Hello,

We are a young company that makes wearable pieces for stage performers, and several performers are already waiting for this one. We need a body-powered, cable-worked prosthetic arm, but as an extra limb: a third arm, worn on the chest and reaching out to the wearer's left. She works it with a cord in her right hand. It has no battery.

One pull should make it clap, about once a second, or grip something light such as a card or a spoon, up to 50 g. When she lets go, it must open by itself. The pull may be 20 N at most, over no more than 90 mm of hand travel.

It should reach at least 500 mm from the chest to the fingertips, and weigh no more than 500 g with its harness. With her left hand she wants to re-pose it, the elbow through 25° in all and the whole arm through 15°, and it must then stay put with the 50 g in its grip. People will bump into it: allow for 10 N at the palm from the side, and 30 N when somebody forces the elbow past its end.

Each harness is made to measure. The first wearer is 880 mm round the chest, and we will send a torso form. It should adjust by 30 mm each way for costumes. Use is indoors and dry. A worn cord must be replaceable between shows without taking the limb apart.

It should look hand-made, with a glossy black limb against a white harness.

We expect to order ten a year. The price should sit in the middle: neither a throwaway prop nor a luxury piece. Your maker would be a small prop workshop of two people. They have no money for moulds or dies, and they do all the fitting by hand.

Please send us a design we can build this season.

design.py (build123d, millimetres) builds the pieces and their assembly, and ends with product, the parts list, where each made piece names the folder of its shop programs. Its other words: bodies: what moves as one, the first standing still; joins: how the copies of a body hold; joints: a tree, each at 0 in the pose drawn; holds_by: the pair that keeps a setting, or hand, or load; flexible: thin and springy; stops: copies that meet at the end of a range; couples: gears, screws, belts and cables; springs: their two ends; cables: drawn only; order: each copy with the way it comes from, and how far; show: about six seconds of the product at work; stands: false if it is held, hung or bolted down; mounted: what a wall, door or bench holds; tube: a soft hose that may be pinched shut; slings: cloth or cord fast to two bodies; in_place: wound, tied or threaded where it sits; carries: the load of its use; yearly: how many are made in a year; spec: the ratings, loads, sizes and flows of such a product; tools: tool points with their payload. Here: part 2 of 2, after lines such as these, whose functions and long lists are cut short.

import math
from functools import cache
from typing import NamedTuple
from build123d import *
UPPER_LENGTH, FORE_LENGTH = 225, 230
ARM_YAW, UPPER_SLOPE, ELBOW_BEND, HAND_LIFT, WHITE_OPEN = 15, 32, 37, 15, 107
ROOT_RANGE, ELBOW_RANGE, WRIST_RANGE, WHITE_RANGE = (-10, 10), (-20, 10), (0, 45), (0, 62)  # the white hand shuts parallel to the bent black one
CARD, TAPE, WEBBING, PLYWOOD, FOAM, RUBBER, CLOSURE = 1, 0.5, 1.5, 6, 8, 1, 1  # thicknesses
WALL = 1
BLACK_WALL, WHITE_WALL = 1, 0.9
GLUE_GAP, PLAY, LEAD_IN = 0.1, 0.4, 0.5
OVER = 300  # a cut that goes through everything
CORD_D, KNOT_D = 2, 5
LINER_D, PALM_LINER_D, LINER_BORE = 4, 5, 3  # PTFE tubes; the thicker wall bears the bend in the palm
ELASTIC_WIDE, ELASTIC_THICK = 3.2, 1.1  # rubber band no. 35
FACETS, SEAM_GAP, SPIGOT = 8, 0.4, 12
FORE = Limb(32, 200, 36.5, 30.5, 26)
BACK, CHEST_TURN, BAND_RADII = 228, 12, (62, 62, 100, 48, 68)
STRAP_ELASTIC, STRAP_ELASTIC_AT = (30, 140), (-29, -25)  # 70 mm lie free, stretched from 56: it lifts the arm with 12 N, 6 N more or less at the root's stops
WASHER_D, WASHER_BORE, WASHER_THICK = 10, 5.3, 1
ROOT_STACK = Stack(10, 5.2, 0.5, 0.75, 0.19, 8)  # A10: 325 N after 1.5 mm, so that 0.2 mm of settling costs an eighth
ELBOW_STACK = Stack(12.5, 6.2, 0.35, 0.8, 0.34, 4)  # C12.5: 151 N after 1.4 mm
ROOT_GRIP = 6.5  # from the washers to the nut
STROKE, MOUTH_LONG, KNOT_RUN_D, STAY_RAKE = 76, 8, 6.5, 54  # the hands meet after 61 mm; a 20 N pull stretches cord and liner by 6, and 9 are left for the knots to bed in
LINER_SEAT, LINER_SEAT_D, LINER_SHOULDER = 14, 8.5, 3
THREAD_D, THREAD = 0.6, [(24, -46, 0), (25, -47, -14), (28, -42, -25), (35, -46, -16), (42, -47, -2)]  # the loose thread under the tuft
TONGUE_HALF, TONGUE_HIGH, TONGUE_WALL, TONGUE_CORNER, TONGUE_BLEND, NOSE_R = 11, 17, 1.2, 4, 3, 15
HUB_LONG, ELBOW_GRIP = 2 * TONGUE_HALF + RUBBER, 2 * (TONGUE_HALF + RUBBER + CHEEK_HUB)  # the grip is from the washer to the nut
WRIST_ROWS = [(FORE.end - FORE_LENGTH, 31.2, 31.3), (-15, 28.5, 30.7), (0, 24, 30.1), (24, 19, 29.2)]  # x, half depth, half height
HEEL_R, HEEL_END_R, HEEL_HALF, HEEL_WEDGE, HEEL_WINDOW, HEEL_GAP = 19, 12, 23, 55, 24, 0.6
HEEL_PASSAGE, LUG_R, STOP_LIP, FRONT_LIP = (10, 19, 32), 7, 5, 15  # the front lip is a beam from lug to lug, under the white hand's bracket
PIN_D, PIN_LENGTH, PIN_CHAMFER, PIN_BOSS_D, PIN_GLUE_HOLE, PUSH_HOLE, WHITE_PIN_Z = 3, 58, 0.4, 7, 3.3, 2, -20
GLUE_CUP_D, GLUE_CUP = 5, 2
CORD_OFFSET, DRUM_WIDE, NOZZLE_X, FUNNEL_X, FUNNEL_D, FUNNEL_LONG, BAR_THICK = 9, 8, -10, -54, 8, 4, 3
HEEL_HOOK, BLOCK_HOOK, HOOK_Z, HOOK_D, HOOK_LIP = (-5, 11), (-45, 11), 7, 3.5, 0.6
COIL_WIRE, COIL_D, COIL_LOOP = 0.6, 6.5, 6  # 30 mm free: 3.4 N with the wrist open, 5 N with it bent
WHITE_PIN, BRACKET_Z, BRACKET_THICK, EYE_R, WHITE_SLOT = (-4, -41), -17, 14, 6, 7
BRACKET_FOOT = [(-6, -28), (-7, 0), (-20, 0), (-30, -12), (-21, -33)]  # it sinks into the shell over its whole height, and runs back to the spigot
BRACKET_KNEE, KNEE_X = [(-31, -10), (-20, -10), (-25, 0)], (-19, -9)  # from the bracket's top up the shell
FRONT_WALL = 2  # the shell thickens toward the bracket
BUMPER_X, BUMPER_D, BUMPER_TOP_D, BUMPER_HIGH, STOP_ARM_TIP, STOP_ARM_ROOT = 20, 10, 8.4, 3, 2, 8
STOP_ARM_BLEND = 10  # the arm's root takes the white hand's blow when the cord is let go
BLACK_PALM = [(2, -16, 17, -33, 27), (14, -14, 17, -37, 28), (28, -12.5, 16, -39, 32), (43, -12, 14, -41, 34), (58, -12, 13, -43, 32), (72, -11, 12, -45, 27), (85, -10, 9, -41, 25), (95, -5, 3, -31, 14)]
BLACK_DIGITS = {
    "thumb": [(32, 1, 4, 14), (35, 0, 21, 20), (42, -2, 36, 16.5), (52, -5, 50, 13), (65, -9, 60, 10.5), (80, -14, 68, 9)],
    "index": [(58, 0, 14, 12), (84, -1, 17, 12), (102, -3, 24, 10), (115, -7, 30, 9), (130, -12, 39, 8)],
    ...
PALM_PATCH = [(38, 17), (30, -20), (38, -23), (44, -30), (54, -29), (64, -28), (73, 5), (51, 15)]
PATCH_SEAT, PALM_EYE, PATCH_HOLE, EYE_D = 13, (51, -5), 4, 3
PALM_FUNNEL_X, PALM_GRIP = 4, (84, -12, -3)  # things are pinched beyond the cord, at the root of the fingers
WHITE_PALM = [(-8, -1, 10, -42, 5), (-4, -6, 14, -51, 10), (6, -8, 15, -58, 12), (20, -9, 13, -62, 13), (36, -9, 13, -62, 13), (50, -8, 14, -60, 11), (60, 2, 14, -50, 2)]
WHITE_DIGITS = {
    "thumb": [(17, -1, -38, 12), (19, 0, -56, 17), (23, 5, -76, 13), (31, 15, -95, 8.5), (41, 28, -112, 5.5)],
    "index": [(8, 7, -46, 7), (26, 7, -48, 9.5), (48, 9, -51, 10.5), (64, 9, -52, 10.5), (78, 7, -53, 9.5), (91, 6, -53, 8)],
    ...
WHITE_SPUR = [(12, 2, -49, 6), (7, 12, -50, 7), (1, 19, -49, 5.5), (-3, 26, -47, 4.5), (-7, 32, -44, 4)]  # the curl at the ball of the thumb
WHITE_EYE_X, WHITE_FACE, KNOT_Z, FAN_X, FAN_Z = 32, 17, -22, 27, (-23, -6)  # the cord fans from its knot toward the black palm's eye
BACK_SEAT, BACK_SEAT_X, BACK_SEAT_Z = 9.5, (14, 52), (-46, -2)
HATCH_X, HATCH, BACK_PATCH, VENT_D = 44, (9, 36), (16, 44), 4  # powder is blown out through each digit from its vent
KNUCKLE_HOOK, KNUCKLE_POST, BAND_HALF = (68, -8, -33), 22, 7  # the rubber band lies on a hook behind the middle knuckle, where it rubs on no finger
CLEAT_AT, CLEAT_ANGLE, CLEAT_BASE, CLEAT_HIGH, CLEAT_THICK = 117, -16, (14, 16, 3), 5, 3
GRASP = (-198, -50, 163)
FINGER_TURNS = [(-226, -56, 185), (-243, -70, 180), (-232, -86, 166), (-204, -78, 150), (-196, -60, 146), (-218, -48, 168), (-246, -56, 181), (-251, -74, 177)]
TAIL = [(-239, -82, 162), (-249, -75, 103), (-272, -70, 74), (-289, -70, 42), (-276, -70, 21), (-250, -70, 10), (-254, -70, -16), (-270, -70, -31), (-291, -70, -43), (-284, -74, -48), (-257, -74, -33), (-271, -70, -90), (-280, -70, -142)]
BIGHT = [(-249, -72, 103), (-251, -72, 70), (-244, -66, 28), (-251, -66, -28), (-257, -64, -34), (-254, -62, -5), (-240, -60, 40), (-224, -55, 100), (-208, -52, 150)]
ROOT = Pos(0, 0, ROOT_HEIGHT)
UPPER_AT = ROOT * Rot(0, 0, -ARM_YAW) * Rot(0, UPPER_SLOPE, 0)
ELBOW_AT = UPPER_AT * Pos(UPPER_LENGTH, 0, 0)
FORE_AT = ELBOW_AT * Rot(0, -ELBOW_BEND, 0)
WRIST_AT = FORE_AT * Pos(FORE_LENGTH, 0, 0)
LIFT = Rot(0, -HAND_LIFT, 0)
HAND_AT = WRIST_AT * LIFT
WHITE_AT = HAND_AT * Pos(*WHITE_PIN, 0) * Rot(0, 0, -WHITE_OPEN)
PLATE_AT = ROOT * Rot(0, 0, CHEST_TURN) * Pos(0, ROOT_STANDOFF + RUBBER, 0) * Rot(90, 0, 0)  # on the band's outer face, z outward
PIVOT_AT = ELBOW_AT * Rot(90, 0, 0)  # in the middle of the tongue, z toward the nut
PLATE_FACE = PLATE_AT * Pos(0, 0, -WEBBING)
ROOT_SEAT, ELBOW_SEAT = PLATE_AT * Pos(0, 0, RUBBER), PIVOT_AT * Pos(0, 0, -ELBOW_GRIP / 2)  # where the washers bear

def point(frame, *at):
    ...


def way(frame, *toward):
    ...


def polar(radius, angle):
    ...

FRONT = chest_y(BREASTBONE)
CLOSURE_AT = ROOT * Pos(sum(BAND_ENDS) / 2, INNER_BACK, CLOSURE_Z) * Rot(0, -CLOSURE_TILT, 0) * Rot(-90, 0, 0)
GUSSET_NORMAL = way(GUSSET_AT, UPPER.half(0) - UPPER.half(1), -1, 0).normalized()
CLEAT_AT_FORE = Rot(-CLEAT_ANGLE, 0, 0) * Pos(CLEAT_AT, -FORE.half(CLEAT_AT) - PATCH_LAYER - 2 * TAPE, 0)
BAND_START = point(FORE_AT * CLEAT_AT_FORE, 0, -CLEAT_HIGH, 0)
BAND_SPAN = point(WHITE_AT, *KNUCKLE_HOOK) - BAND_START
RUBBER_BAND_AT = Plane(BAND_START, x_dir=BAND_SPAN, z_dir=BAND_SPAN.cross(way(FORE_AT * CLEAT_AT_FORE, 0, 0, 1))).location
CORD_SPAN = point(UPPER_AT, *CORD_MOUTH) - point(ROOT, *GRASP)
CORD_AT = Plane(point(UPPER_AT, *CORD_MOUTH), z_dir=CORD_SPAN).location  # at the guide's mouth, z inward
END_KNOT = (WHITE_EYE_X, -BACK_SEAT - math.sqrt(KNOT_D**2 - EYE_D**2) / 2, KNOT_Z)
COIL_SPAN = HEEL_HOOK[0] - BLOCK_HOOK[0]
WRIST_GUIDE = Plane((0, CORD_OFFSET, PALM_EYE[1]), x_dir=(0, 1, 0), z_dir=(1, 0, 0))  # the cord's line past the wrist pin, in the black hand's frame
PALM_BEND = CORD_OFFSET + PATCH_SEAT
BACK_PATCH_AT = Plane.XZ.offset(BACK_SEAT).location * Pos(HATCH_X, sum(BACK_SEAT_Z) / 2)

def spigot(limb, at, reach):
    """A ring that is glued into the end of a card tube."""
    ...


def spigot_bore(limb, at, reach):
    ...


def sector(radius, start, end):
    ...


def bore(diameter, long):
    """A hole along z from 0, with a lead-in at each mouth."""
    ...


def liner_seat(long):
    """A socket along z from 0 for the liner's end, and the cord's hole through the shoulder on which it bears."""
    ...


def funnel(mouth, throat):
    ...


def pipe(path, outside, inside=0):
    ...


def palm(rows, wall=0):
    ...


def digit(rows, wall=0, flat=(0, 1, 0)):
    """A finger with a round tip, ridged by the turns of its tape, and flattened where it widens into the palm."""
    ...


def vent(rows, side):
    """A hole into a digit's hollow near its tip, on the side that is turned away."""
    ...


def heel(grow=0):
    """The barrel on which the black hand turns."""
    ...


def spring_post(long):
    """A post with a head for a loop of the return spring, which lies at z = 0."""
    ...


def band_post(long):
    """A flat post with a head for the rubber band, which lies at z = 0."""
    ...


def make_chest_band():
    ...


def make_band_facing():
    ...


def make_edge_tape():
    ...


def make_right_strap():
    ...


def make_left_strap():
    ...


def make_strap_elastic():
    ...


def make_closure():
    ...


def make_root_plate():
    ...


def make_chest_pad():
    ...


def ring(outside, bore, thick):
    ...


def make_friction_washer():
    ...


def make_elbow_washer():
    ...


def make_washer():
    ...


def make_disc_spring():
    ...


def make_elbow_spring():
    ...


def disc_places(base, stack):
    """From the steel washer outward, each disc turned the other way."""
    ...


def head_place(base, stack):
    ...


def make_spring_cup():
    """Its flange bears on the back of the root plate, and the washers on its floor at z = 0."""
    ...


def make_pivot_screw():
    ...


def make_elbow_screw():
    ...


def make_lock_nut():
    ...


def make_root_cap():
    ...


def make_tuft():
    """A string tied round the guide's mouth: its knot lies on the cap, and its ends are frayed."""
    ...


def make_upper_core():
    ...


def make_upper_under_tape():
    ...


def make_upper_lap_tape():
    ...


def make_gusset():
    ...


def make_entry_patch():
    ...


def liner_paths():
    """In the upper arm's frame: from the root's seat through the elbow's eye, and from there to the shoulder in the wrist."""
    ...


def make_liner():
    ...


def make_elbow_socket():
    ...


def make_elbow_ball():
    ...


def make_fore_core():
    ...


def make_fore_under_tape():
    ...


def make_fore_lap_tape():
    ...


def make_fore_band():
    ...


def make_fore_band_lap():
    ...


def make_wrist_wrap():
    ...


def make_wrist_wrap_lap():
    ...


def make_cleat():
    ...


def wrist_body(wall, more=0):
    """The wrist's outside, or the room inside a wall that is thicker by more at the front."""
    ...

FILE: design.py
def make_wrist_block():
    level, inside = Plane(LIFT), spigot_bore(FORE, FORE.end, -SPIGOT)
    front, guide, back = -HEEL_WEDGE - WRIST_RANGE[1], Plane(LIFT * WRIST_GUIDE.location), FORE.end - FORE_LENGTH - SPIGOT + WALL
    stop, eye = -BACK_SEAT - BUMPER_HIGH, Pos(*WHITE_PIN) * Rot(0, 0, -WHITE_OPEN)
    with BuildPart() as room:
        add(wrist_body(WALL, FRONT_WALL - WALL))
        with BuildSketch(level):
            Circle(HEEL_END_R)
            add(sector(3 * HEEL_R, front - FRONT_LIP, HEEL_WEDGE + STOP_LIP))
        extrude(amount=2 * HEEL_HALF, both=True, mode=Mode.SUBTRACT)
        with BuildSketch(Plane.YZ.offset(WRIST_ROWS[0][0])):
            Circle(inside)
        extrude(amount=2 * WALL)
    with BuildPart() as bracket:
        with BuildSketch(Plane(LIFT * Plane.YZ.offset(KNEE_X[0]).location)):
            Polygon(BRACKET_KNEE, align=None)
        extrude(amount=KNEE_X[1] - KNEE_X[0])
        with BuildSketch(level.offset(BRACKET_Z)):
            Polygon(*BRACKET_FOOT, (WHITE_PIN[0] - 2 * EYE_R, WHITE_PIN[1]), WHITE_PIN, (WHITE_PIN[0], WHITE_PIN[1] + EYE_R), align=None)
            with Locations(eye):
                Circle(EYE_R)
                tip = BUMPER_X + BUMPER_D / 2 + WALL  # the arm that carries the white hand's bumper
                Polygon((0, 0), (-EYE_R, 0), (-EYE_R, stop - STOP_ARM_ROOT), (tip, stop - STOP_ARM_TIP), (tip, stop), (EYE_R, stop), align=None)
            fillet(vertices().sort_by_distance(point(eye, EYE_R, stop, 0))[0], STOP_ARM_BLEND)
        extrude(amount=BRACKET_THICK / 2, both=True)
    with BuildPart() as block:
        add(wrist_body(0))
        add(bracket.part)
        add(room.part, mode=Mode.SUBTRACT)
        add(heel(HEEL_GAP).moved(LIFT), mode=Mode.SUBTRACT)
        with BuildSketch(level):  # the faces of this notch are the wrist's two stops
            add(sector(HEEL_R + HEEL_END_R, front, HEEL_WEDGE))
            add(sector(3 * HEEL_R, -HEEL_WEDGE, HEEL_WEDGE))
            Circle(LUG_R, mode=Mode.SUBTRACT)
        extrude(amount=2 * HEEL_HALF, both=True, mode=Mode.SUBTRACT)
        add(spigot(FORE, FORE.end, -SPIGOT).moved(Pos(-FORE_LENGTH, 0, 0)))
        with BuildSketch(Plane.YZ.offset(back)):  # a bar across the spigot carries the liner's guide
            with Locations((0, guide.origin.Z + (back + BAR_THICK - guide.origin.X) * math.tan(math.radians(HAND_LIFT)))):
                Rectangle(OVER, BAR_THICK)
            Circle(inside + WALL / 2, mode=Mode.INTERSECT)
        extrude(amount=2 * BAR_THICK)
        with BuildSketch(guide.offset(NOZZLE_X)):
            Circle((LINER_D + PLAY) / 2 + WALL)
        extrude(amount=FUNNEL_X - NOZZLE_X)
        add(funnel(FUNNEL_D + 2 * WALL, LINER_D + 2 * WALL).moved(guide.offset(FUNNEL_X).location))
        add(spring_post(HOOK_Z - PALM_EYE[1]).moved(LIFT * Pos(*BLOCK_HOOK, HOOK_Z)))
        add(liner_seat(NOZZLE_X - LINER_SHOULDER - FUNNEL_X).moved(guide.offset(FUNNEL_X).location), mode=Mode.SUBTRACT)
        add(funnel(FUNNEL_D, LINER_D).moved(guide.offset(FUNNEL_X).location), mode=Mode.SUBTRACT)
        with BuildSketch(level.offset(-PIN_LENGTH / 2)):  # the pin stands on this shoulder with a drop of glue at its top, and is punched out from below
            Circle(PIN_GLUE_HOLE / 2)
        extrude(amount=OVER, mode=Mode.SUBTRACT)
        with BuildSketch(level):
            Circle(PUSH_HOLE / 2)
        extrude(amount=-OVER, mode=Mode.SUBTRACT)
        add(bore(PIN_D + PLAY, BRACKET_THICK).moved(LIFT * Pos(*WHITE_PIN, BRACKET_Z - BRACKET_THICK / 2)), mode=Mode.SUBTRACT)
    return block.part


def palm_path(start):
    """The cord's way in the black hand: past the wrist pin, and round to the eye in the palm."""
    with BuildLine(Plane.XY.offset(PALM_EYE[1])) as path:
        lead = Line((start, CORD_OFFSET), (PALM_EYE[0] - PALM_BEND, CORD_OFFSET))
        RadiusArc(lead @ 1, (PALM_EYE[0], -PATCH_SEAT), PALM_BEND)
    return path.wire()


def make_palm_liner():
    return pipe(palm_path(PALM_FUNNEL_X + FUNNEL_LONG + WALL), PALM_LINER_D, LINER_BORE)


def make_black_hand():
    seat, mouth = Plane.XZ.offset(PATCH_SEAT), WRIST_GUIDE.offset(PALM_FUNNEL_X)
    with BuildPart() as room:
        add(palm(BLACK_PALM, BLACK_WALL))
        split(bisect_by=Plane.YZ.offset(BLACK_PALM[1][0] + BLACK_WALL))
        for rows in BLACK_DIGITS.values():
            add(digit(rows, BLACK_WALL))
        add(heel(-WALL))
        with Locations((BLACK_PALM[1][0], 0, 0)):  # the way from the heel's hollow into the palm's
            Box(*HEEL_PASSAGE)
        Cylinder(PIN_BOSS_D / 2, OVER, mode=Mode.SUBTRACT)
    with BuildPart() as hand:
        add(palm(BLACK_PALM))
        with BuildSketch():
            add(sector(OVER, -HEEL_WEDGE, HEEL_WEDGE))
            Circle(LUG_R + PLAY, mode=Mode.SUBTRACT)
        extrude(amount=OVER, both=True, mode=Mode.INTERSECT)
        for rows in BLACK_DIGITS.values():
            add(digit(rows))
        add(heel())
        with BuildSketch(seat):
            Polygon(PALM_PATCH, align=None)
        extrude(amount=-PATCH_SEAT / 2)
        add(room.part, mode=Mode.SUBTRACT)
        add([vent(rows, 1) for rows in BLACK_DIGITS.values()], mode=Mode.SUBTRACT)
        with Locations((-PIN_BOSS_D / 2 - PLAY, 0, 0)):  # a window for the spring and the cord
            Box(HEEL_R, 2 * HEEL_R, HEEL_WINDOW, align=(Align.MAX, Align.CENTER, Align.CENTER), mode=Mode.SUBTRACT)
        with BuildSketch(Plane.XY.offset(HOOK_Z - COIL_D / 2)):
            SlotCenterPoint(Vector(HEEL_HOOK) / 2, (0, 0), HOOK_D + WALL)
        extrude(amount=-HOOK_D)
        add(spring_post(COIL_D / 2).moved(Pos(*HEEL_HOOK, HOOK_Z)))
        with Locations((0, 0, PALM_EYE[1])):  # the cord winds on this drum as the wrist bends
            Cylinder(CORD_OFFSET - CORD_D / 2, DRUM_WIDE)
        add(pipe(palm_path(PALM_FUNNEL_X), PALM_LINER_D + PLAY + 2 * WALL))
        add(funnel(FUNNEL_D + 2 * WALL, PALM_LINER_D + 2 * WALL).moved(mouth.location))
        add(pipe(palm_path(PALM_FUNNEL_X + FUNNEL_LONG + WALL), PALM_LINER_D + PLAY), mode=Mode.SUBTRACT)
        add(funnel(FUNNEL_D, EYE_D).moved(mouth.location), mode=Mode.SUBTRACT)
        with BuildSketch(mouth):
            Circle(EYE_D / 2)
        extrude(amount=2 * FUNNEL_LONG, mode=Mode.SUBTRACT)
        add(bore(PIN_D + PLAY, 2 * HEEL_HALF).moved(Pos(0, 0, -HEEL_HALF)), mode=Mode.SUBTRACT)
    return hand.part


def make_palm_patch():
    with BuildPart() as patch:
        with BuildSketch():
            Polygon(PALM_PATCH, align=None)
            with Locations(PALM_EYE):
                Circle(PATCH_HOLE / 2, mode=Mode.SUBTRACT)
        extrude(amount=TAPE)
    return patch.part


def cord_fan(grow):
    """The cord's way through the white palm: a hole under the knot, and a flared slot toward the black hand."""
    with BuildPart() as fan:
        for x, y, (low, high), flare in ((WHITE_EYE_X, -BACK_SEAT - WALL, (KNOT_Z - LEAD_IN / 4, KNOT_Z), 0), (FAN_X, WHITE_FACE - 2 * CORD_D, FAN_Z, 0), (FAN_X, WHITE_FACE + WALL, FAN_Z, 2 * WALL)):
            with BuildSketch(Plane.XZ.offset(-y)):
                with Locations((x, (low + high) / 2)):
                    SlotCenterToCenter(high - low, EYE_D + 2 * (flare + grow), rotation=90)
        loft(ruled=True)
    return fan.part


def make_white_hand():
    seat, pin_foot = Plane.XZ.offset(BACK_SEAT), Plane.XY.offset(WHITE_PIN_Z - PIN_LENGTH / 2)
    slot, to_heel = BRACKET_THICK + 2 * PLAY, (Align.MAX, Align.MAX, Align.CENTER)
    outside = {name: digit(rows) for name, rows in WHITE_DIGITS.items()}
    inside = {name: digit(rows, WHITE_WALL) for name, rows in WHITE_DIGITS.items()}
    with BuildPart() as room:  # a wall stays between fingers that touch
        add(inside["little"])
        add(outside["ring"], mode=Mode.SUBTRACT)
        add([inside["ring"], inside["index"]])
        add(outside["middle"], mode=Mode.SUBTRACT)
        add([inside["middle"], inside["thumb"]])
        add(palm(WHITE_PALM, WHITE_WALL))
        split(bisect_by=Plane.YZ.offset(WHITE_PALM[1][0] + WHITE_WALL))
        add(cord_fan(1.5 * WALL), mode=Mode.SUBTRACT)
        with Locations((WHITE_SLOT + WALL, WHITE_SLOT + WALL, BRACKET_Z)):
            Box(OVER, OVER, slot + 2 * WALL, align=to_heel, mode=Mode.SUBTRACT)
        with BuildSketch(seat):  # a cross backs the place that meets the bumper
            with Locations((BUMPER_X, BRACKET_Z)):
                Rectangle(BUMPER_D, 1.5 * WALL)
                Rectangle(1.5 * WALL, BUMPER_D)
        extrude(amount=-OVER, mode=Mode.SUBTRACT)
    with BuildPart() as hand:
        add(palm(WHITE_PALM))
        for finger in outside.values():
            add(finger)
        add(digit(WHITE_SPUR, flat=(1, 0, 0)))
        with BuildSketch(seat):
            with Locations((sum(BACK_SEAT_X) / 2, sum(BACK_SEAT_Z) / 2)):
                RectangleRounded(BACK_SEAT_X[1] - BACK_SEAT_X[0], BACK_SEAT_Z[1] - BACK_SEAT_Z[0], BAR_THICK)
        extrude(amount=-BACK_SEAT / 2)
        add(band_post(KNUCKLE_POST).moved(WHITE_AT.inverse() * RUBBER_BAND_AT * Pos(BAND_SPAN.length, 0, 0)))
        add(room.part, mode=Mode.SUBTRACT)
        with BuildSketch(pin_foot.offset(-2 * WALL)):
            Circle(PIN_BOSS_D / 2)
        extrude(amount=PIN_LENGTH + 2 * WALL + GLUE_CUP / 2)
        with Locations((WHITE_SLOT, WHITE_SLOT, BRACKET_Z)):
            Box(OVER, OVER, slot, align=to_heel, mode=Mode.SUBTRACT)
        with BuildSketch(pin_foot):  # the pin goes in dry, stands on this shoulder, and is punched out from below
            Circle(PIN_GLUE_HOLE / 2)
        extrude(amount=OVER, mode=Mode.SUBTRACT)
        with BuildSketch(pin_foot):
            Circle(PUSH_HOLE / 2)
        extrude(amount=-BAND_HALF, mode=Mode.SUBTRACT)
        with BuildSketch(pin_foot.offset(PIN_LENGTH - GLUE_CUP)):  # a cup for the drop of glue at its top, far from the running bore
            Circle(GLUE_CUP_D / 2)
        extrude(amount=OVER, mode=Mode.SUBTRACT)
        add(cord_fan(0), mode=Mode.SUBTRACT)
        with BuildSketch(Plane(BACK_PATCH_AT)):
            SlotOverall(HATCH[1], HATCH[0], rotation=90)
        extrude(amount=-BACK_SEAT / 2, mode=Mode.SUBTRACT)
        add([vent(rows, -1) for rows in WHITE_DIGITS.values()], mode=Mode.SUBTRACT)
    return hand.part


def make_back_patch():
    with BuildPart() as patch:
        with BuildSketch():
            RectangleRounded(*BACK_PATCH, BAR_THICK)
        extrude(amount=TAPE)
    return patch.part


def make_bumper():
    with BuildPart() as bumper:
        Cone(BUMPER_TOP_D / 2, BUMPER_D / 2, BUMPER_HIGH, align=(Align.CENTER, Align.CENTER, Align.MAX))
    return bumper.part


def make_hinge_pin():
    with BuildPart() as pin:
        Cylinder(PIN_D / 2, PIN_LENGTH)
        chamfer(pin.edges().filter_by(GeomType.CIRCLE), PIN_CHAMFER)
    return pin.part


def make_rubber_band():
    with BuildPart() as loop:
        for grow, mode in ((ELASTIC_THICK, Mode.ADD), (0, Mode.SUBTRACT)):
            with BuildSketch():
                with Locations((BAND_SPAN.length / 2, 0)):
                    RectangleRounded(BAND_SPAN.length + CLEAT_THICK + 2 * grow, 2 * (BAND_HALF + grow), CLEAT_THICK / 2 + grow)
            extrude(amount=ELASTIC_WIDE / 2, both=True, mode=mode)
    return loop.part


def make_return_spring():
    middle, coil, eye = COIL_SPAN / 2, COIL_SPAN - 2 * COIL_LOOP, HOOK_D + 2 * HOOK_LIP
    with BuildPart() as spring:
        with BuildSketch():
            with Locations((middle, 0)):
                SlotOverall(COIL_SPAN + HOOK_D + 2 * COIL_WIRE, eye + 2 * COIL_WIRE)
                SlotOverall(COIL_SPAN + HOOK_D, eye, mode=Mode.SUBTRACT)
                Rectangle(coil - 2 * COIL_WIRE, COIL_D, mode=Mode.SUBTRACT)
        extrude(amount=COIL_WIRE / 2, both=True)
        add(ring(COIL_D, COIL_D - 2 * COIL_WIRE, coil).moved(Plane.YZ.offset(COIL_LOOP).location))
    return spring.part


def make_pull_cord():
    """The taut span of the cord, with a stop knot on each side of the guide's mouth."""
    with BuildPart() as cord:
        with BuildSketch(Plane.XY.offset(-CORD_SPAN.length)):
            Circle(CORD_D / 2)
        extrude(amount=CORD_SPAN.length + MOUTH_LONG + STROKE)
        for start in (-KNOT_D, MOUTH_LONG + STROKE):
            with BuildSketch(Plane.XZ):
                with Locations((0, start)):
                    Rectangle(KNOT_D / 2, KNOT_D, align=(Align.MIN, Align.MIN))
                fillet(vertices().group_by(Axis.X)[-1], LEAD_IN)
            revolve(axis=Axis.Z)
    return cord.part


def make_end_knot():
    with BuildPart() as knot:
        Sphere(KNOT_D / 2)
    return knot.part


if __name__ == "__main__":
    washer, root_spring, elbow_spring, elbow_washer, lock_nut = make_washer(), make_disc_spring(), make_elbow_spring(), make_elbow_washer(), make_lock_nut()
    upper_under, upper_lap, fore_under, fore_lap = make_upper_under_tape(), make_upper_lap_tape(), make_fore_under_tape(), make_fore_lap_tape()
    closure, pin = make_closure(), make_hinge_pin()
    unders, laps = ([Rot(360 * k / FACETS, 0, 0) for k in range(first, FACETS, 2)] for first in (1, 0))
    root_base, elbow_base = ROOT_SEAT * Pos(0, 0, -2 * WASHER_THICK), ELBOW_SEAT * Pos(0, 0, -WASHER_THICK)
    assembly = Compound(children=[
        ROOT * make_chest_band(),  # Chest band-1
        ROOT * make_band_facing(),  # Band facing-1
        ROOT * Plane.XZ.offset(-FRONT).location * make_edge_tape(),  # Edge tape-1
        ROOT * make_right_strap(),  # Right strap-1
        ROOT * make_left_strap(),  # Left strap-1
        ROOT * Pos(STRAP_ELASTIC_AT[0], BACK - WEBBING, STRAP_ELASTIC_AT[1]) * Rot(90, 0, 0) * make_strap_elastic(),  # Strap elastic-1
        CLOSURE_AT * closure,  # Hook patch-1
        CLOSURE_AT * Pos(0, 0, CLOSURE) * closure,  # Loop patch-1
        PLATE_FACE * Pos(0, 0, -PLYWOOD) * make_root_plate(),  # Root plate-1
        PLATE_FACE * Pos(0, 0, -PLYWOOD - FOAM) * make_chest_pad(),  # Chest pad-1
        ROOT_SEAT * make_spring_cup(),  # Spring cup-1
        PLATE_FACE * make_friction_washer(),  # Friction washer-1
        *[PIVOT_AT * Pos(0, 0, z) * elbow_washer for z in (-TONGUE_HALF - RUBBER, TONGUE_HALF)],  # Elbow friction washer
        ROOT_SEAT * Pos(0, 0, -WASHER_THICK) * washer,  # Slide washer-1
        *[base * washer for base in (root_base, elbow_base)],  # Steel washer
        *[at * root_spring for at in disc_places(root_base, ROOT_STACK)],  # Disc spring
        *[at * elbow_spring for at in disc_places(elbow_base, ELBOW_STACK)],  # Elbow disc spring
        head_place(root_base, ROOT_STACK) * make_pivot_screw(),  # Pivot screw-1
        head_place(elbow_base, ELBOW_STACK) * make_elbow_screw(),  # Elbow screw-1
        *[seat * Pos(0, 0, grip) * lock_nut for seat, grip in ((ROOT_SEAT, ROOT_GRIP), (ELBOW_SEAT, ELBOW_GRIP))],  # Lock nut
        UPPER_AT * make_root_cap(),  # Root cap-1
        UPPER_AT * make_upper_core(),  # Upper arm core-1
        *[UPPER_AT * turn * upper_under for turn in unders],  # Upper arm under tape
        *[UPPER_AT * turn * upper_lap for turn in laps],  # Upper arm lap tape
        UPPER_AT * make_gusset(),  # Gusset-1
        UPPER_AT * make_entry_patch(),  # Entry patch-1
        UPPER_AT * make_tuft(),  # Tuft-1
        UPPER_AT * make_liner(),  # Liner-1
        ELBOW_AT * make_elbow_socket(),  # Elbow socket-1
        FORE_AT * make_elbow_ball(),  # Elbow ball-1
        FORE_AT * make_fore_core(),  # Forearm core-1
        *[FORE_AT * turn * fore_under for turn in unders],  # Forearm under tape
        *[FORE_AT * turn * fore_lap for turn in laps],  # Forearm lap tape
        FORE_AT * make_fore_band(),  # Forearm band-1
        FORE_AT * make_fore_band_lap(),  # Forearm band lap-1
        FORE_AT * make_wrist_wrap(),  # Wrist wrap-1
        FORE_AT * make_wrist_wrap_lap(),  # Wrist wrap lap-1
        FORE_AT * CLEAT_AT_FORE * make_cleat(),  # Cleat-1
        WRIST_AT * make_wrist_block(),  # Wrist block-1
        *[at * pin for at in (HAND_AT, WHITE_AT * Pos(0, 0, WHITE_PIN_Z))],  # Hinge pin
        WHITE_AT * Pos(BUMPER_X, -BACK_SEAT - BUMPER_HIGH, BRACKET_Z) * Rot(90, 0, 0) * make_bumper(),  # Bumper-1
        HAND_AT * make_black_hand(),  # Black hand-1
        HAND_AT * make_palm_liner(),  # Palm liner-1
        HAND_AT * Plane.XZ.offset(PATCH_SEAT).location * make_palm_patch(),  # Palm patch-1
        WHITE_AT * make_white_hand(),  # White hand-1
        WHITE_AT * BACK_PATCH_AT * make_back_patch(),  # Back patch-1
        HAND_AT * Pos(*BLOCK_HOOK, HOOK_Z) * make_return_spring(),  # Return spring-1
        RUBBER_BAND_AT * make_rubber_band(),  # Rubber band-1
        CORD_AT * make_pull_cord(),  # Pull cord-1
        WHITE_AT * Pos(*END_KNOT) * make_end_knot(),  # End knot-1
    ])


def copies(name, count):
    return [f"{name}-{k + 1}" for k in range(count)]


def made(folder, material, finish, **more):
    return {"folder": folder, "material": material, "finish": finish, **more}


def through(body, frame, *at, toward=None):
    return [body, point(frame, *at)] + ([way(frame, *toward)] if toward else [])


def hanging(body, frame, points):
    """A run of cord through points, each passed in the direction from the one before to the one after."""
    spots = [point(frame, *p) for p in points]
    return [[body, p, (spots[min(k + 1, len(spots) - 1)] - spots[max(k - 1, 0)]).normalized()] for k, p in enumerate(spots)]


BLACK, WHITE, PAINTED = "#151313 plastic", "#f3f1ea plastic", "#151313 paint"
ROOT_UNDER_HEAD = ["Slide washer-1", "Steel washer-1", *copies("Disc spring", ROOT_STACK.count)]
ELBOW_UNDER_HEAD, ELBOW_WASHERS = ["Steel washer-2", *copies("Elbow disc spring", ELBOW_STACK.count)], copies("Elbow friction washer", 2)
ALONG, FORWARD, INWARD = (1, 0, 0), (0, -1, 0), (0, 0, 1)
UPPER_UNDERS, UPPER_LAPS, FORE_UNDERS, FORE_LAPS = (copies(name, FACETS // 2) for name in ("Upper arm under tape", "Upper arm lap tape", "Forearm under tape", "Forearm lap tape"))
PALM_MOUTH, WHITE_MOUTH = point(HAND_AT, PALM_EYE[0], -PATCH_SEAT, PALM_EYE[1]), point(WHITE_AT, FAN_X, WHITE_FACE, KNOT_Z)
SPAN_WAY = (WHITE_MOUTH - PALM_MOUTH).normalized()
UPPER_WAY, FORE_WAY = ([through("upper arm" if (run @ t).X < UPPER_LENGTH else "forearm", UPPER_AT, *run @ t, toward=run % t) for t in (k / 10 for k in range(11))] for run in liner_paths())
PALM_WAY = [through("black hand", HAND_AT, *liner @ t, toward=liner % t) for liner in [palm_path(0)] for t in (k / 6 for k in range(7))]

product = {
    "name": "Wearable cord-worked third arm",
    "yearly": 10,
    "pieces": {  # the made pieces of "fabric" are coated cloth tape, laminated in band and straps
        "Chest band": made("chest_band", "fabric", WHITE),
        "Band facing": made("band_facing", "fabric", WHITE),
        "Edge tape": made("edge_tape", "fabric", WHITE),
        "Right strap": made("right_strap", "fabric", WHITE),
        "Left strap": made("left_strap", "fabric", WHITE),
        "Strap elastic": {"bought": "woven elastic webbing 30 x 1.5, 126 long, 0.85 N/mm between its seams", "material": "fabric", "finish": WHITE, "grams": 2.5},
        "Hook patch": {"bought": "sew-on hook tape 70 x 36", "material": "fabric", "finish": WHITE, "grams": 1},
        "Loop patch": {"bought": "sew-on loop tape 70 x 36", "material": "fabric", "finish": WHITE, "grams": 1},
        "Root plate": made("root_plate", "plywood", "plywood"),
        "Chest pad": made("chest_pad", "foam", "dark grey foam"),
        "Spring cup": made("spring_cup", "PA12", WHITE),
        "Friction washer": made("friction_washer", "rubber", "black rubber"),
        "Elbow friction washer": made("elbow_washer", "rubber", "black rubber"),
        "Slide washer": {"bought": "ptfe washer M5, 5.3 x 10 x 1", "material": "ptfe", "finish": "white plastic", "grams": 0.12},
        "Steel washer": {"bought": "ISO7089 M5"},
        "Disc spring": {"bought": "disc spring DIN 2093 A, 10 x 5.2 x 0.5, 325 N", "material": "spring steel 51CrV4", "finish": "phosphated, dark grey", "grams": 0.22, "flexible": True},
        "Elbow disc spring": {"bought": "disc spring DIN 2093 C, 12.5 x 6.2 x 0.35, 151 N", "material": "spring steel 51CrV4", "finish": "phosphated, dark grey", "grams": 0.25, "flexible": True},
        "Pivot screw": {"bought": "ISO7380 M5x20"},
        "Elbow screw": {"bought": "ISO7380 M5x40"},
        "Lock nut": {"bought": "ISO7040 M5"},
        "Root cap": made("root_cap", "PA12", PAINTED),
        "Upper arm core": made("upper_core", "card", "#b08d5c card"),
        "Upper arm under tape": made("upper_under_tape", "fabric", BLACK),
        "Upper arm lap tape": made("upper_lap_tape", "fabric", BLACK),
        "Gusset": made("gusset", "fabric", WHITE),

        "Entry patch": made("entry_patch", "fabric", WHITE),
        "Tuft": {"bought": "cotton string 2 mm, knotted and frayed", "material": "fabric", "finish": WHITE, "grams": 1},  # bought plain, and knotted at assembly
        # Liner and the 4 mm cable are one tube, cut 8 mm longer than its way, so that it bows and bears on both shoulders at any setting of the elbow
        "Liner": {"bought": "PTFE tube 4 x 3, 392 long", "material": "ptfe", "finish": WHITE, "grams": 4.7, "flexible": True, "tube": LINER_D},
        "Elbow socket": made("elbow_socket", "PA12", PAINTED),
        "Elbow ball": made("elbow_ball", "PA12", PAINTED),
        "Forearm core": made("fore_core", "card", "#b08d5c card"),
        "Forearm under tape": made("fore_under_tape", "fabric", BLACK),
        "Forearm lap tape": made("fore_lap_tape", "fabric", BLACK),
        "Forearm band": made("fore_band", "fabric", WHITE),
        "Forearm band lap": made("fore_band_lap", "fabric", WHITE),
        "Wrist wrap": made("wrist_wrap", "fabric", WHITE),
        "Wrist wrap lap": made("wrist_wrap_lap", "fabric", WHITE),
        "Cleat": made("cleat", "PA12", WHITE),
        "Wrist block": made("wrist_block", "PA12", PAINTED),
        "Hinge pin": made("hinge_pin", "stainless steel 304", "stainless steel"),
        "Bumper": {"bought": "self-adhesive rubber foot 10 x 3, 1.5 kg", "material": "rubber", "finish": "black rubber", "grams": 0.23},
        "Black hand": made("black_hand", "PA12", PAINTED),
        "Palm liner": {"bought": "PTFE tube 5 x 3, 55 long", "material": "ptfe", "finish": WHITE, "grams": 1.5, "flexible": True, "tube": PALM_LINER_D},
        "Palm patch": made("palm_patch", "fabric", WHITE),
        "White hand": made("white_hand", "PA12", WHITE),
        "Back patch": made("back_patch", "fabric", WHITE),
        "Return spring": {"bought": "extension spring with loops 0.6 x 6.5 x 30, 0.17 N/mm, 1 N initial tension", "material": "stainless spring steel 301", "finish": "stainless steel", "grams": 1.4, "flexible": True},
        "Rubber band": {"bought": "rubber band no. 35, 115 x 3.2 x 1.1", "material": "rubber NR", "finish": "#d2a552 rubber", "grams": 0.8},
        # Pull cord, End knot and the three 2 mm cables are one cord of about 2 m, knotted at assembly
        "Pull cord": {"bought": "braided polyester cord 2 mm, knotted", "material": "fabric", "finish": WHITE, "grams": 1},
        "End knot": {"bought": "braided polyester cord 2 mm, end knot", "material": "fabric", "finish": WHITE},
    },
    "bodies": {
        "harness": ["Chest band-1"],
        "upper arm": ["Root cap-1", "Upper arm core-1", *UPPER_UNDERS, *UPPER_LAPS, "Gusset-1", "Entry patch-1", "Tuft-1", "Elbow socket-1", "Pivot screw-1", "Lock nut-1", *ROOT_UNDER_HEAD, "Friction washer-1", *ELBOW_WASHERS, "Liner-1"],
        "forearm": ["Elbow ball-1", "Elbow screw-1", "Lock nut-2", *ELBOW_UNDER_HEAD, "Forearm core-1", *FORE_UNDERS, *FORE_LAPS, "Forearm band-1", "Forearm band lap-1", "Wrist wrap-1", "Wrist wrap lap-1", "Cleat-1", "Wrist block-1", "Hinge pin-1", "Bumper-1", "Return spring-1", "Rubber band-1"],
        "black hand": ["Black hand-1", "Palm liner-1", "Palm patch-1"],
        "white hand": ["White hand-1", "Hinge pin-2", "Back patch-1", "End knot-1"],
        "cord": ["Pull cord-1"],
    },
    "joins": [  # glue: the tape's own adhesive; epoxy at spigots, nuts, cup and pins; contact cement at plate, pad, friction washers and cleat
        ["Band facing-1", "Chest band-1", "glue"], ["Band facing-1", "Root cap-1", "glue"], ["Edge tape-1", "Chest band-1", "glue"],
        ["Right strap-1", "Chest band-1", "glue"], ["Strap elastic-1", "Chest band-1", "sew"], ["Left strap-1", "Strap elastic-1", "sew"], ["Left strap-1", "Gusset-1", "sew"],
        ["Hook patch-1", "Chest band-1", "sew"], ["Loop patch-1", "Chest band-1", "sew"],
        ["Root plate-1", "Chest band-1", "glue"], ["Chest pad-1", "Root plate-1", "glue"], ["Spring cup-1", "Root plate-1", "glue"],
        ["Friction washer-1", "Root cap-1", "glue"], *[[name, "Elbow socket-1", "glue"] for name in ELBOW_WASHERS], ["Lock nut-1", "Root cap-1", "glue"], ["Lock nut-2", "Elbow ball-1", "glue"],
        ["Root cap-1", "Upper arm core-1", "glue"], ["Elbow socket-1", "Upper arm core-1", "glue"],
        ["Elbow ball-1", "Forearm core-1", "glue"], ["Wrist block-1", "Forearm core-1", "glue"],
        *[[strip, "Upper arm core-1", "glue"] for strip in UPPER_UNDERS], *[[strip, "Forearm core-1", "glue"] for strip in FORE_UNDERS],
        *[[laps[k], unders[k - j], "glue"] for laps, unders in ((UPPER_LAPS, UPPER_UNDERS), (FORE_LAPS, FORE_UNDERS)) for k in range(FACETS // 2) for j in (0, 1)],
        ["Gusset-1", UPPER_LAPS[0], "glue"], ["Gusset-1", UPPER_LAPS[-1], "glue"], ["Entry patch-1", "Root cap-1", "glue"], ["Tuft-1", "Root cap-1", "tie"],
        ["Forearm band-1", FORE_LAPS[0], "glue"], ["Forearm band lap-1", "Forearm band-1", "glue"], ["Wrist wrap-1", FORE_LAPS[-1], "glue"], ["Wrist wrap lap-1", "Wrist wrap-1", "glue"], ["Cleat-1", "Forearm band-1", "glue"],
        ["Hinge pin-1", "Wrist block-1", "glue"], ["Hinge pin-2", "White hand-1", "glue"], ["Bumper-1", "Wrist block-1", "glue"],
        ["Palm patch-1", "Black hand-1", "glue"], ["Back patch-1", "White hand-1", "glue"],
    ],
    "joints": [
        {"name": "root", "type": "hinge", "on": "harness", "moves": "upper arm", "at": PLATE_AT.position, "axis": way(PLATE_AT, 0, 0, 1), "range": ROOT_RANGE, "holds_by": ["Friction washer-1", "Root plate-1"]},
        {"name": "elbow", "type": "hinge", "on": "upper arm", "moves": "forearm", "at": PIVOT_AT.position, "axis": way(PIVOT_AT, 0, 0, 1), "range": ELBOW_RANGE, "holds_by": ["Elbow friction washer-1", "Elbow ball-1"]},
        {"name": "wrist", "type": "hinge", "on": "forearm", "moves": "black hand", "at": HAND_AT.position, "axis": way(HAND_AT, 0, 0, -1), "range": WRIST_RANGE},
        {"name": "white hand", "type": "hinge", "on": "forearm", "moves": "white hand", "at": point(WHITE_AT, 0, 0, BRACKET_Z), "axis": way(WHITE_AT, 0, 0, 1), "range": WHITE_RANGE},
        {"name": "pull", "type": "slide", "on": "upper arm", "moves": "cord", "at": CORD_AT.position, "axis": way(CORD_AT, 0, 0, -1), "range": (0, STROKE), "holds_by": "hand"},
    ],
    "stops": [
        *[{"joint": "pull", "at": end, "between": ["Pull cord-1", "Root cap-1"]} for end in (0, STROKE)],
        *[{"joint": "root", "at": end, "between": ["Root cap-1", "Root plate-1"]} for end in ROOT_RANGE],
        *[{"joint": "elbow", "at": end, "between": ["Elbow ball-1", "Elbow socket-1"]} for end in ELBOW_RANGE],
        *[{"joint": "wrist", "at": end, "between": ["Black hand-1", "Wrist block-1"]} for end in WRIST_RANGE],
        {"joint": "white hand", "at": WHITE_RANGE[0], "between": ["White hand-1", "Bumper-1"]},
        {"joint": "white hand", "at": WHITE_RANGE[1], "between": ["White hand-1", "Black hand-1"]},
    ],
    "couples": [
        {"follows": "wrist", "drive": "pull", "ratio": WRIST_RANGE[1] / STROKE, "cable": True},
        {"follows": "white hand", "drive": "pull", "ratio": WHITE_RANGE[1] / STROKE, "cable": True},
    ],
    "slings": [["Left strap-1", "harness", "upper arm"], ["Band facing-1", "harness", "upper arm"]],
    "springs": [
        {"copy": "Return spring-1", "from": ["forearm", point(HAND_AT, *BLOCK_HOOK, HOOK_Z)], "to": ["black hand", point(HAND_AT, *HEEL_HOOK, HOOK_Z)]},
        {"copy": "Rubber band-1", "from": ["forearm", BAND_START], "to": ["white hand", point(WHITE_AT, *KNUCKLE_HOOK)]},
    ],
    # No electrics. The cord runs from the wearer's hand through the root cap's guide, the liner, past the wrist pin and through the palm liner to the white hand.
    "cables": [
        {"d": LINER_D, "finish": WHITE, "through": FORE_WAY},
        {"d": CORD_D, "finish": WHITE, "through": [
            through("cord", CORD_AT, 0, 0, MOUTH_LONG + STROKE + KNOT_D, toward=INWARD),
            *UPPER_WAY,
            *FORE_WAY[1:],
            *PALM_WAY,
            ["black hand", PALM_MOUTH + SPAN_WAY * 2 * CORD_D, SPAN_WAY],
            ["white hand", WHITE_MOUTH - SPAN_WAY * 2 * CORD_D, SPAN_WAY],
            through("white hand", WHITE_AT, FAN_X, WHITE_FACE - 2 * CORD_D, KNOT_Z, toward=FORWARD),
            through("white hand", WHITE_AT, *END_KNOT, toward=FORWARD),
        ]},
        {"d": CORD_D, "finish": WHITE, "through": hanging("cord", ROOT, [GRASP, *FINGER_TURNS, *TAIL])},
        {"d": CORD_D, "finish": WHITE, "through": hanging("cord", ROOT, BIGHT)},
        {"d": THREAD_D, "finish": WHITE, "through": hanging("upper arm", UPPER_AT, THREAD)},
    ],
    "order": [
        {"group": "harness", "steps": [
            {"put": ["Chest band-1"]},
            {"put": ["Hook patch-1"], "from": [0, 0, 1], "travel": 80},
            {"put": ["Loop patch-1"], "from": [0, 0, 1], "travel": 80},
            {"put": ["Root plate-1"], "from": way(PLATE_AT, 0, 0, -1), "travel": 40},
            {"put": ["Spring cup-1"], "from": way(PLATE_AT, 0, 0, -1), "travel": 30},
            {"put": ["Chest pad-1"], "from": way(PLATE_AT, 0, 0, -1), "travel": 40},
            {"put": ["Right strap-1"], "from": [0, 0, 1], "travel": 80},
            {"put": ["Edge tape-1"], "from": [0, -1, 0], "travel": 20},
        ]},
        {"put": ["Elbow socket-1"]},
        *[{"put": [name], "path": [way(PIVOT_AT, 0, 0, out), way(UPPER_AT, 60, 0, 0)]} for name, out in zip(ELBOW_WASHERS, (-2, 2))],
        {"group": "ball", "steps": [
            {"put": ["Elbow ball-1"]},
            {"put": ["Lock nut-2"], "path": [way(PIVOT_AT, 0, 0, 7), way(FORE_AT, 70, 0, 0)]},
        ]},
        {"put": ["@ball"], "from": way(UPPER_AT, *ALONG), "travel": 80},
        *[{"put": [name], "from": way(PIVOT_AT, 0, 0, -1), "travel": 40} for name in ELBOW_UNDER_HEAD],
        {"put": ["Elbow screw-1"], "from": way(PIVOT_AT, 0, 0, -1), "travel": 80},
        {"put": ["Liner-1"], "in_place": "threaded"},  # through the eye in the tongue's nose, from the forearm's side; it slides there, so each end is drawn out of its core to meet its seat in plain sight
        {"put": ["Upper arm core-1"], "from": way(UPPER_AT, -1, 0, 0), "travel": 30},
        {"put": ["Forearm core-1"], "from": way(FORE_AT, *ALONG), "travel": 30},
        {"group": "root", "steps": [
            {"put": ["Root cap-1"]},
            {"put": ["Lock nut-1"], "path": [way(PLATE_AT, 0, 0, 30), way(UPPER_AT, 90, 0, 0)]},
            {"put": ["Friction washer-1"], "from": way(PLATE_AT, 0, 0, -1), "travel": 20},
        ]},
        {"put": ["@root"], "from": way(UPPER_AT, -1, 0, 0), "travel": 30},
        {"group": "wrist", "steps": [
            {"put": ["Wrist block-1"]},
            {"put": ["Bumper-1"], "from": way(WHITE_AT, 0, 1, 0), "travel": 20},
            {"put": ["Black hand-1"], "from": way(HAND_AT, *polar(1, -WRIST_RANGE[1] / 2), 0), "travel": 60},
            {"put": ["Hinge pin-1"], "from": way(HAND_AT, 0, 0, 1), "travel": 70},
            {"put": ["Return spring-1"], "in_place": "opened"},
            {"put": ["Palm liner-1"], "in_place": "threaded"},  # pushed in at the palm, up to its shoulder; the patch keeps it there
            {"put": ["Palm patch-1"], "from": way(HAND_AT, 0, -1, 0), "travel": 30},
            {"group": "white hand", "steps": [
                {"put": ["White hand-1"]},
                {"put": ["Back patch-1"], "from": way(WHITE_AT, *FORWARD), "travel": 20},
            ]},
            {"put": ["@white hand"], "from": way(WHITE_AT, *polar(1, 10), 0), "travel": 40},
            {"put": ["Hinge pin-2"], "from": way(HAND_AT, 0, 0, 1), "travel": 80},
        ]},
        {"put": ["@wrist"], "from": way(FORE_AT, *ALONG), "travel": 70},
        *[{"put": [name], "from": way(frame * Rot(360 * k / FACETS, 0, 0), 0, -1, 0), "travel": 30}
          for frame, layers in ((UPPER_AT, (UPPER_UNDERS, UPPER_LAPS)), (FORE_AT, (FORE_UNDERS, FORE_LAPS))) for first, layer in zip((1, 0), layers) for k, name in zip(range(first, FACETS, 2), layer)],
        {"put": ["Entry patch-1"], "from": way(UPPER_AT, 0, -1, 0.5), "travel": 30},
        {"put": ["Forearm band-1"], "from": way(FORE_AT, 0, -1, 0), "travel": 30},
        {"put": ["Forearm band lap-1"], "from": way(FORE_AT, 0, -1, 0.5), "travel": 30},
        {"put": ["Wrist wrap-1"], "from": way(FORE_AT, 0, -0.5, 1), "travel": 30},
        {"put": ["Wrist wrap lap-1"], "from": way(FORE_AT, 0, -0.5, 1), "travel": 30},
        {"put": ["Cleat-1"], "from": way(FORE_AT, 0, -1, 0), "travel": 20},
        {"put": ["Rubber band-1"], "in_place": "opened"},
        {"put": ["@harness"], "from": way(PLATE_AT, 0, 0, -1), "travel": 60},
        *[{"put": [name], "from": way(PLATE_AT, 0, 0, -1), "travel": 30} for name in ROOT_UNDER_HEAD],
        {"put": ["Pivot screw-1"], "from": way(PLATE_AT, 0, 0, -1), "travel": 40},
        {"put": ["Band facing-1"], "from": [0, -1, 0], "travel": 60},
        {"group": "strap", "steps": [
            {"put": ["Gusset-1"]},
            {"put": ["Left strap-1"], "from": GUSSET_NORMAL, "travel": 30},
            {"put": ["Strap elastic-1"], "from": [0, 1, 0], "travel": 30},
        ]},
        {"put": ["@strap"], "from": GUSSET_NORMAL, "travel": 40},  # the elastic is trimmed on the wearer and sewn to the band
        {"put": ["Pull cord-1"], "in_place": "threaded"},  # drawn in by a 1 mm nylon leader, which the liners and the funnel at the wrist lead from the root to the palm; a new cord likewise
        {"put": ["End knot-1"], "in_place": "tied"},  # tied on the pre-stretched cord with both hands just open, so that the stop knot is 15 mm short of landing when they meet
        {"put": ["Tuft-1"], "in_place": "tied"},  # it closes the slit in the guide's mouth
    ],
    "show": [
        {"move": {"root": 10, "elbow": 10}, "seconds": 1.1},
        {"move": {"pull": STROKE}, "seconds": 0.6},
        {"move": {"pull": 0}, "seconds": 0.6},
        {"move": {"pull": STROKE}, "seconds": 0.6},
        {"move": {"elbow": -14}, "seconds": 1.2},
        {"move": {"pull": 0}, "seconds": 0.8},
        {"move": {"root": 0, "elbow": 0}, "seconds": 1.1},
    ],
    "tools": [{"on": "Black hand-1", "at": point(HAND_AT, *PALM_GRIP), "payload_kg": 0.05}],
    "carries": [{"on": ["Black hand-1"], "newtons": 0.5}],
    "stands": False,
    "mounted": ["Chest band-1"],  # worn: the wearer's chest and shoulders hold band and straps, and give a little
    "spec": {
        "grams": 375,
        "use": "held",  # worn
        "work": [{"drive": "pull", "by": "hand", "out": "wrist", "travel": WRIST_RANGE[1], "newtons": 150}],  # N mm at the wrist
        "loads": [{"joint": "root", "newton_metres": 1.3}, {"joint": "elbow", "newton_metres": 0.6}, {"joint": "pull", "newtons": 20}],
    },
}
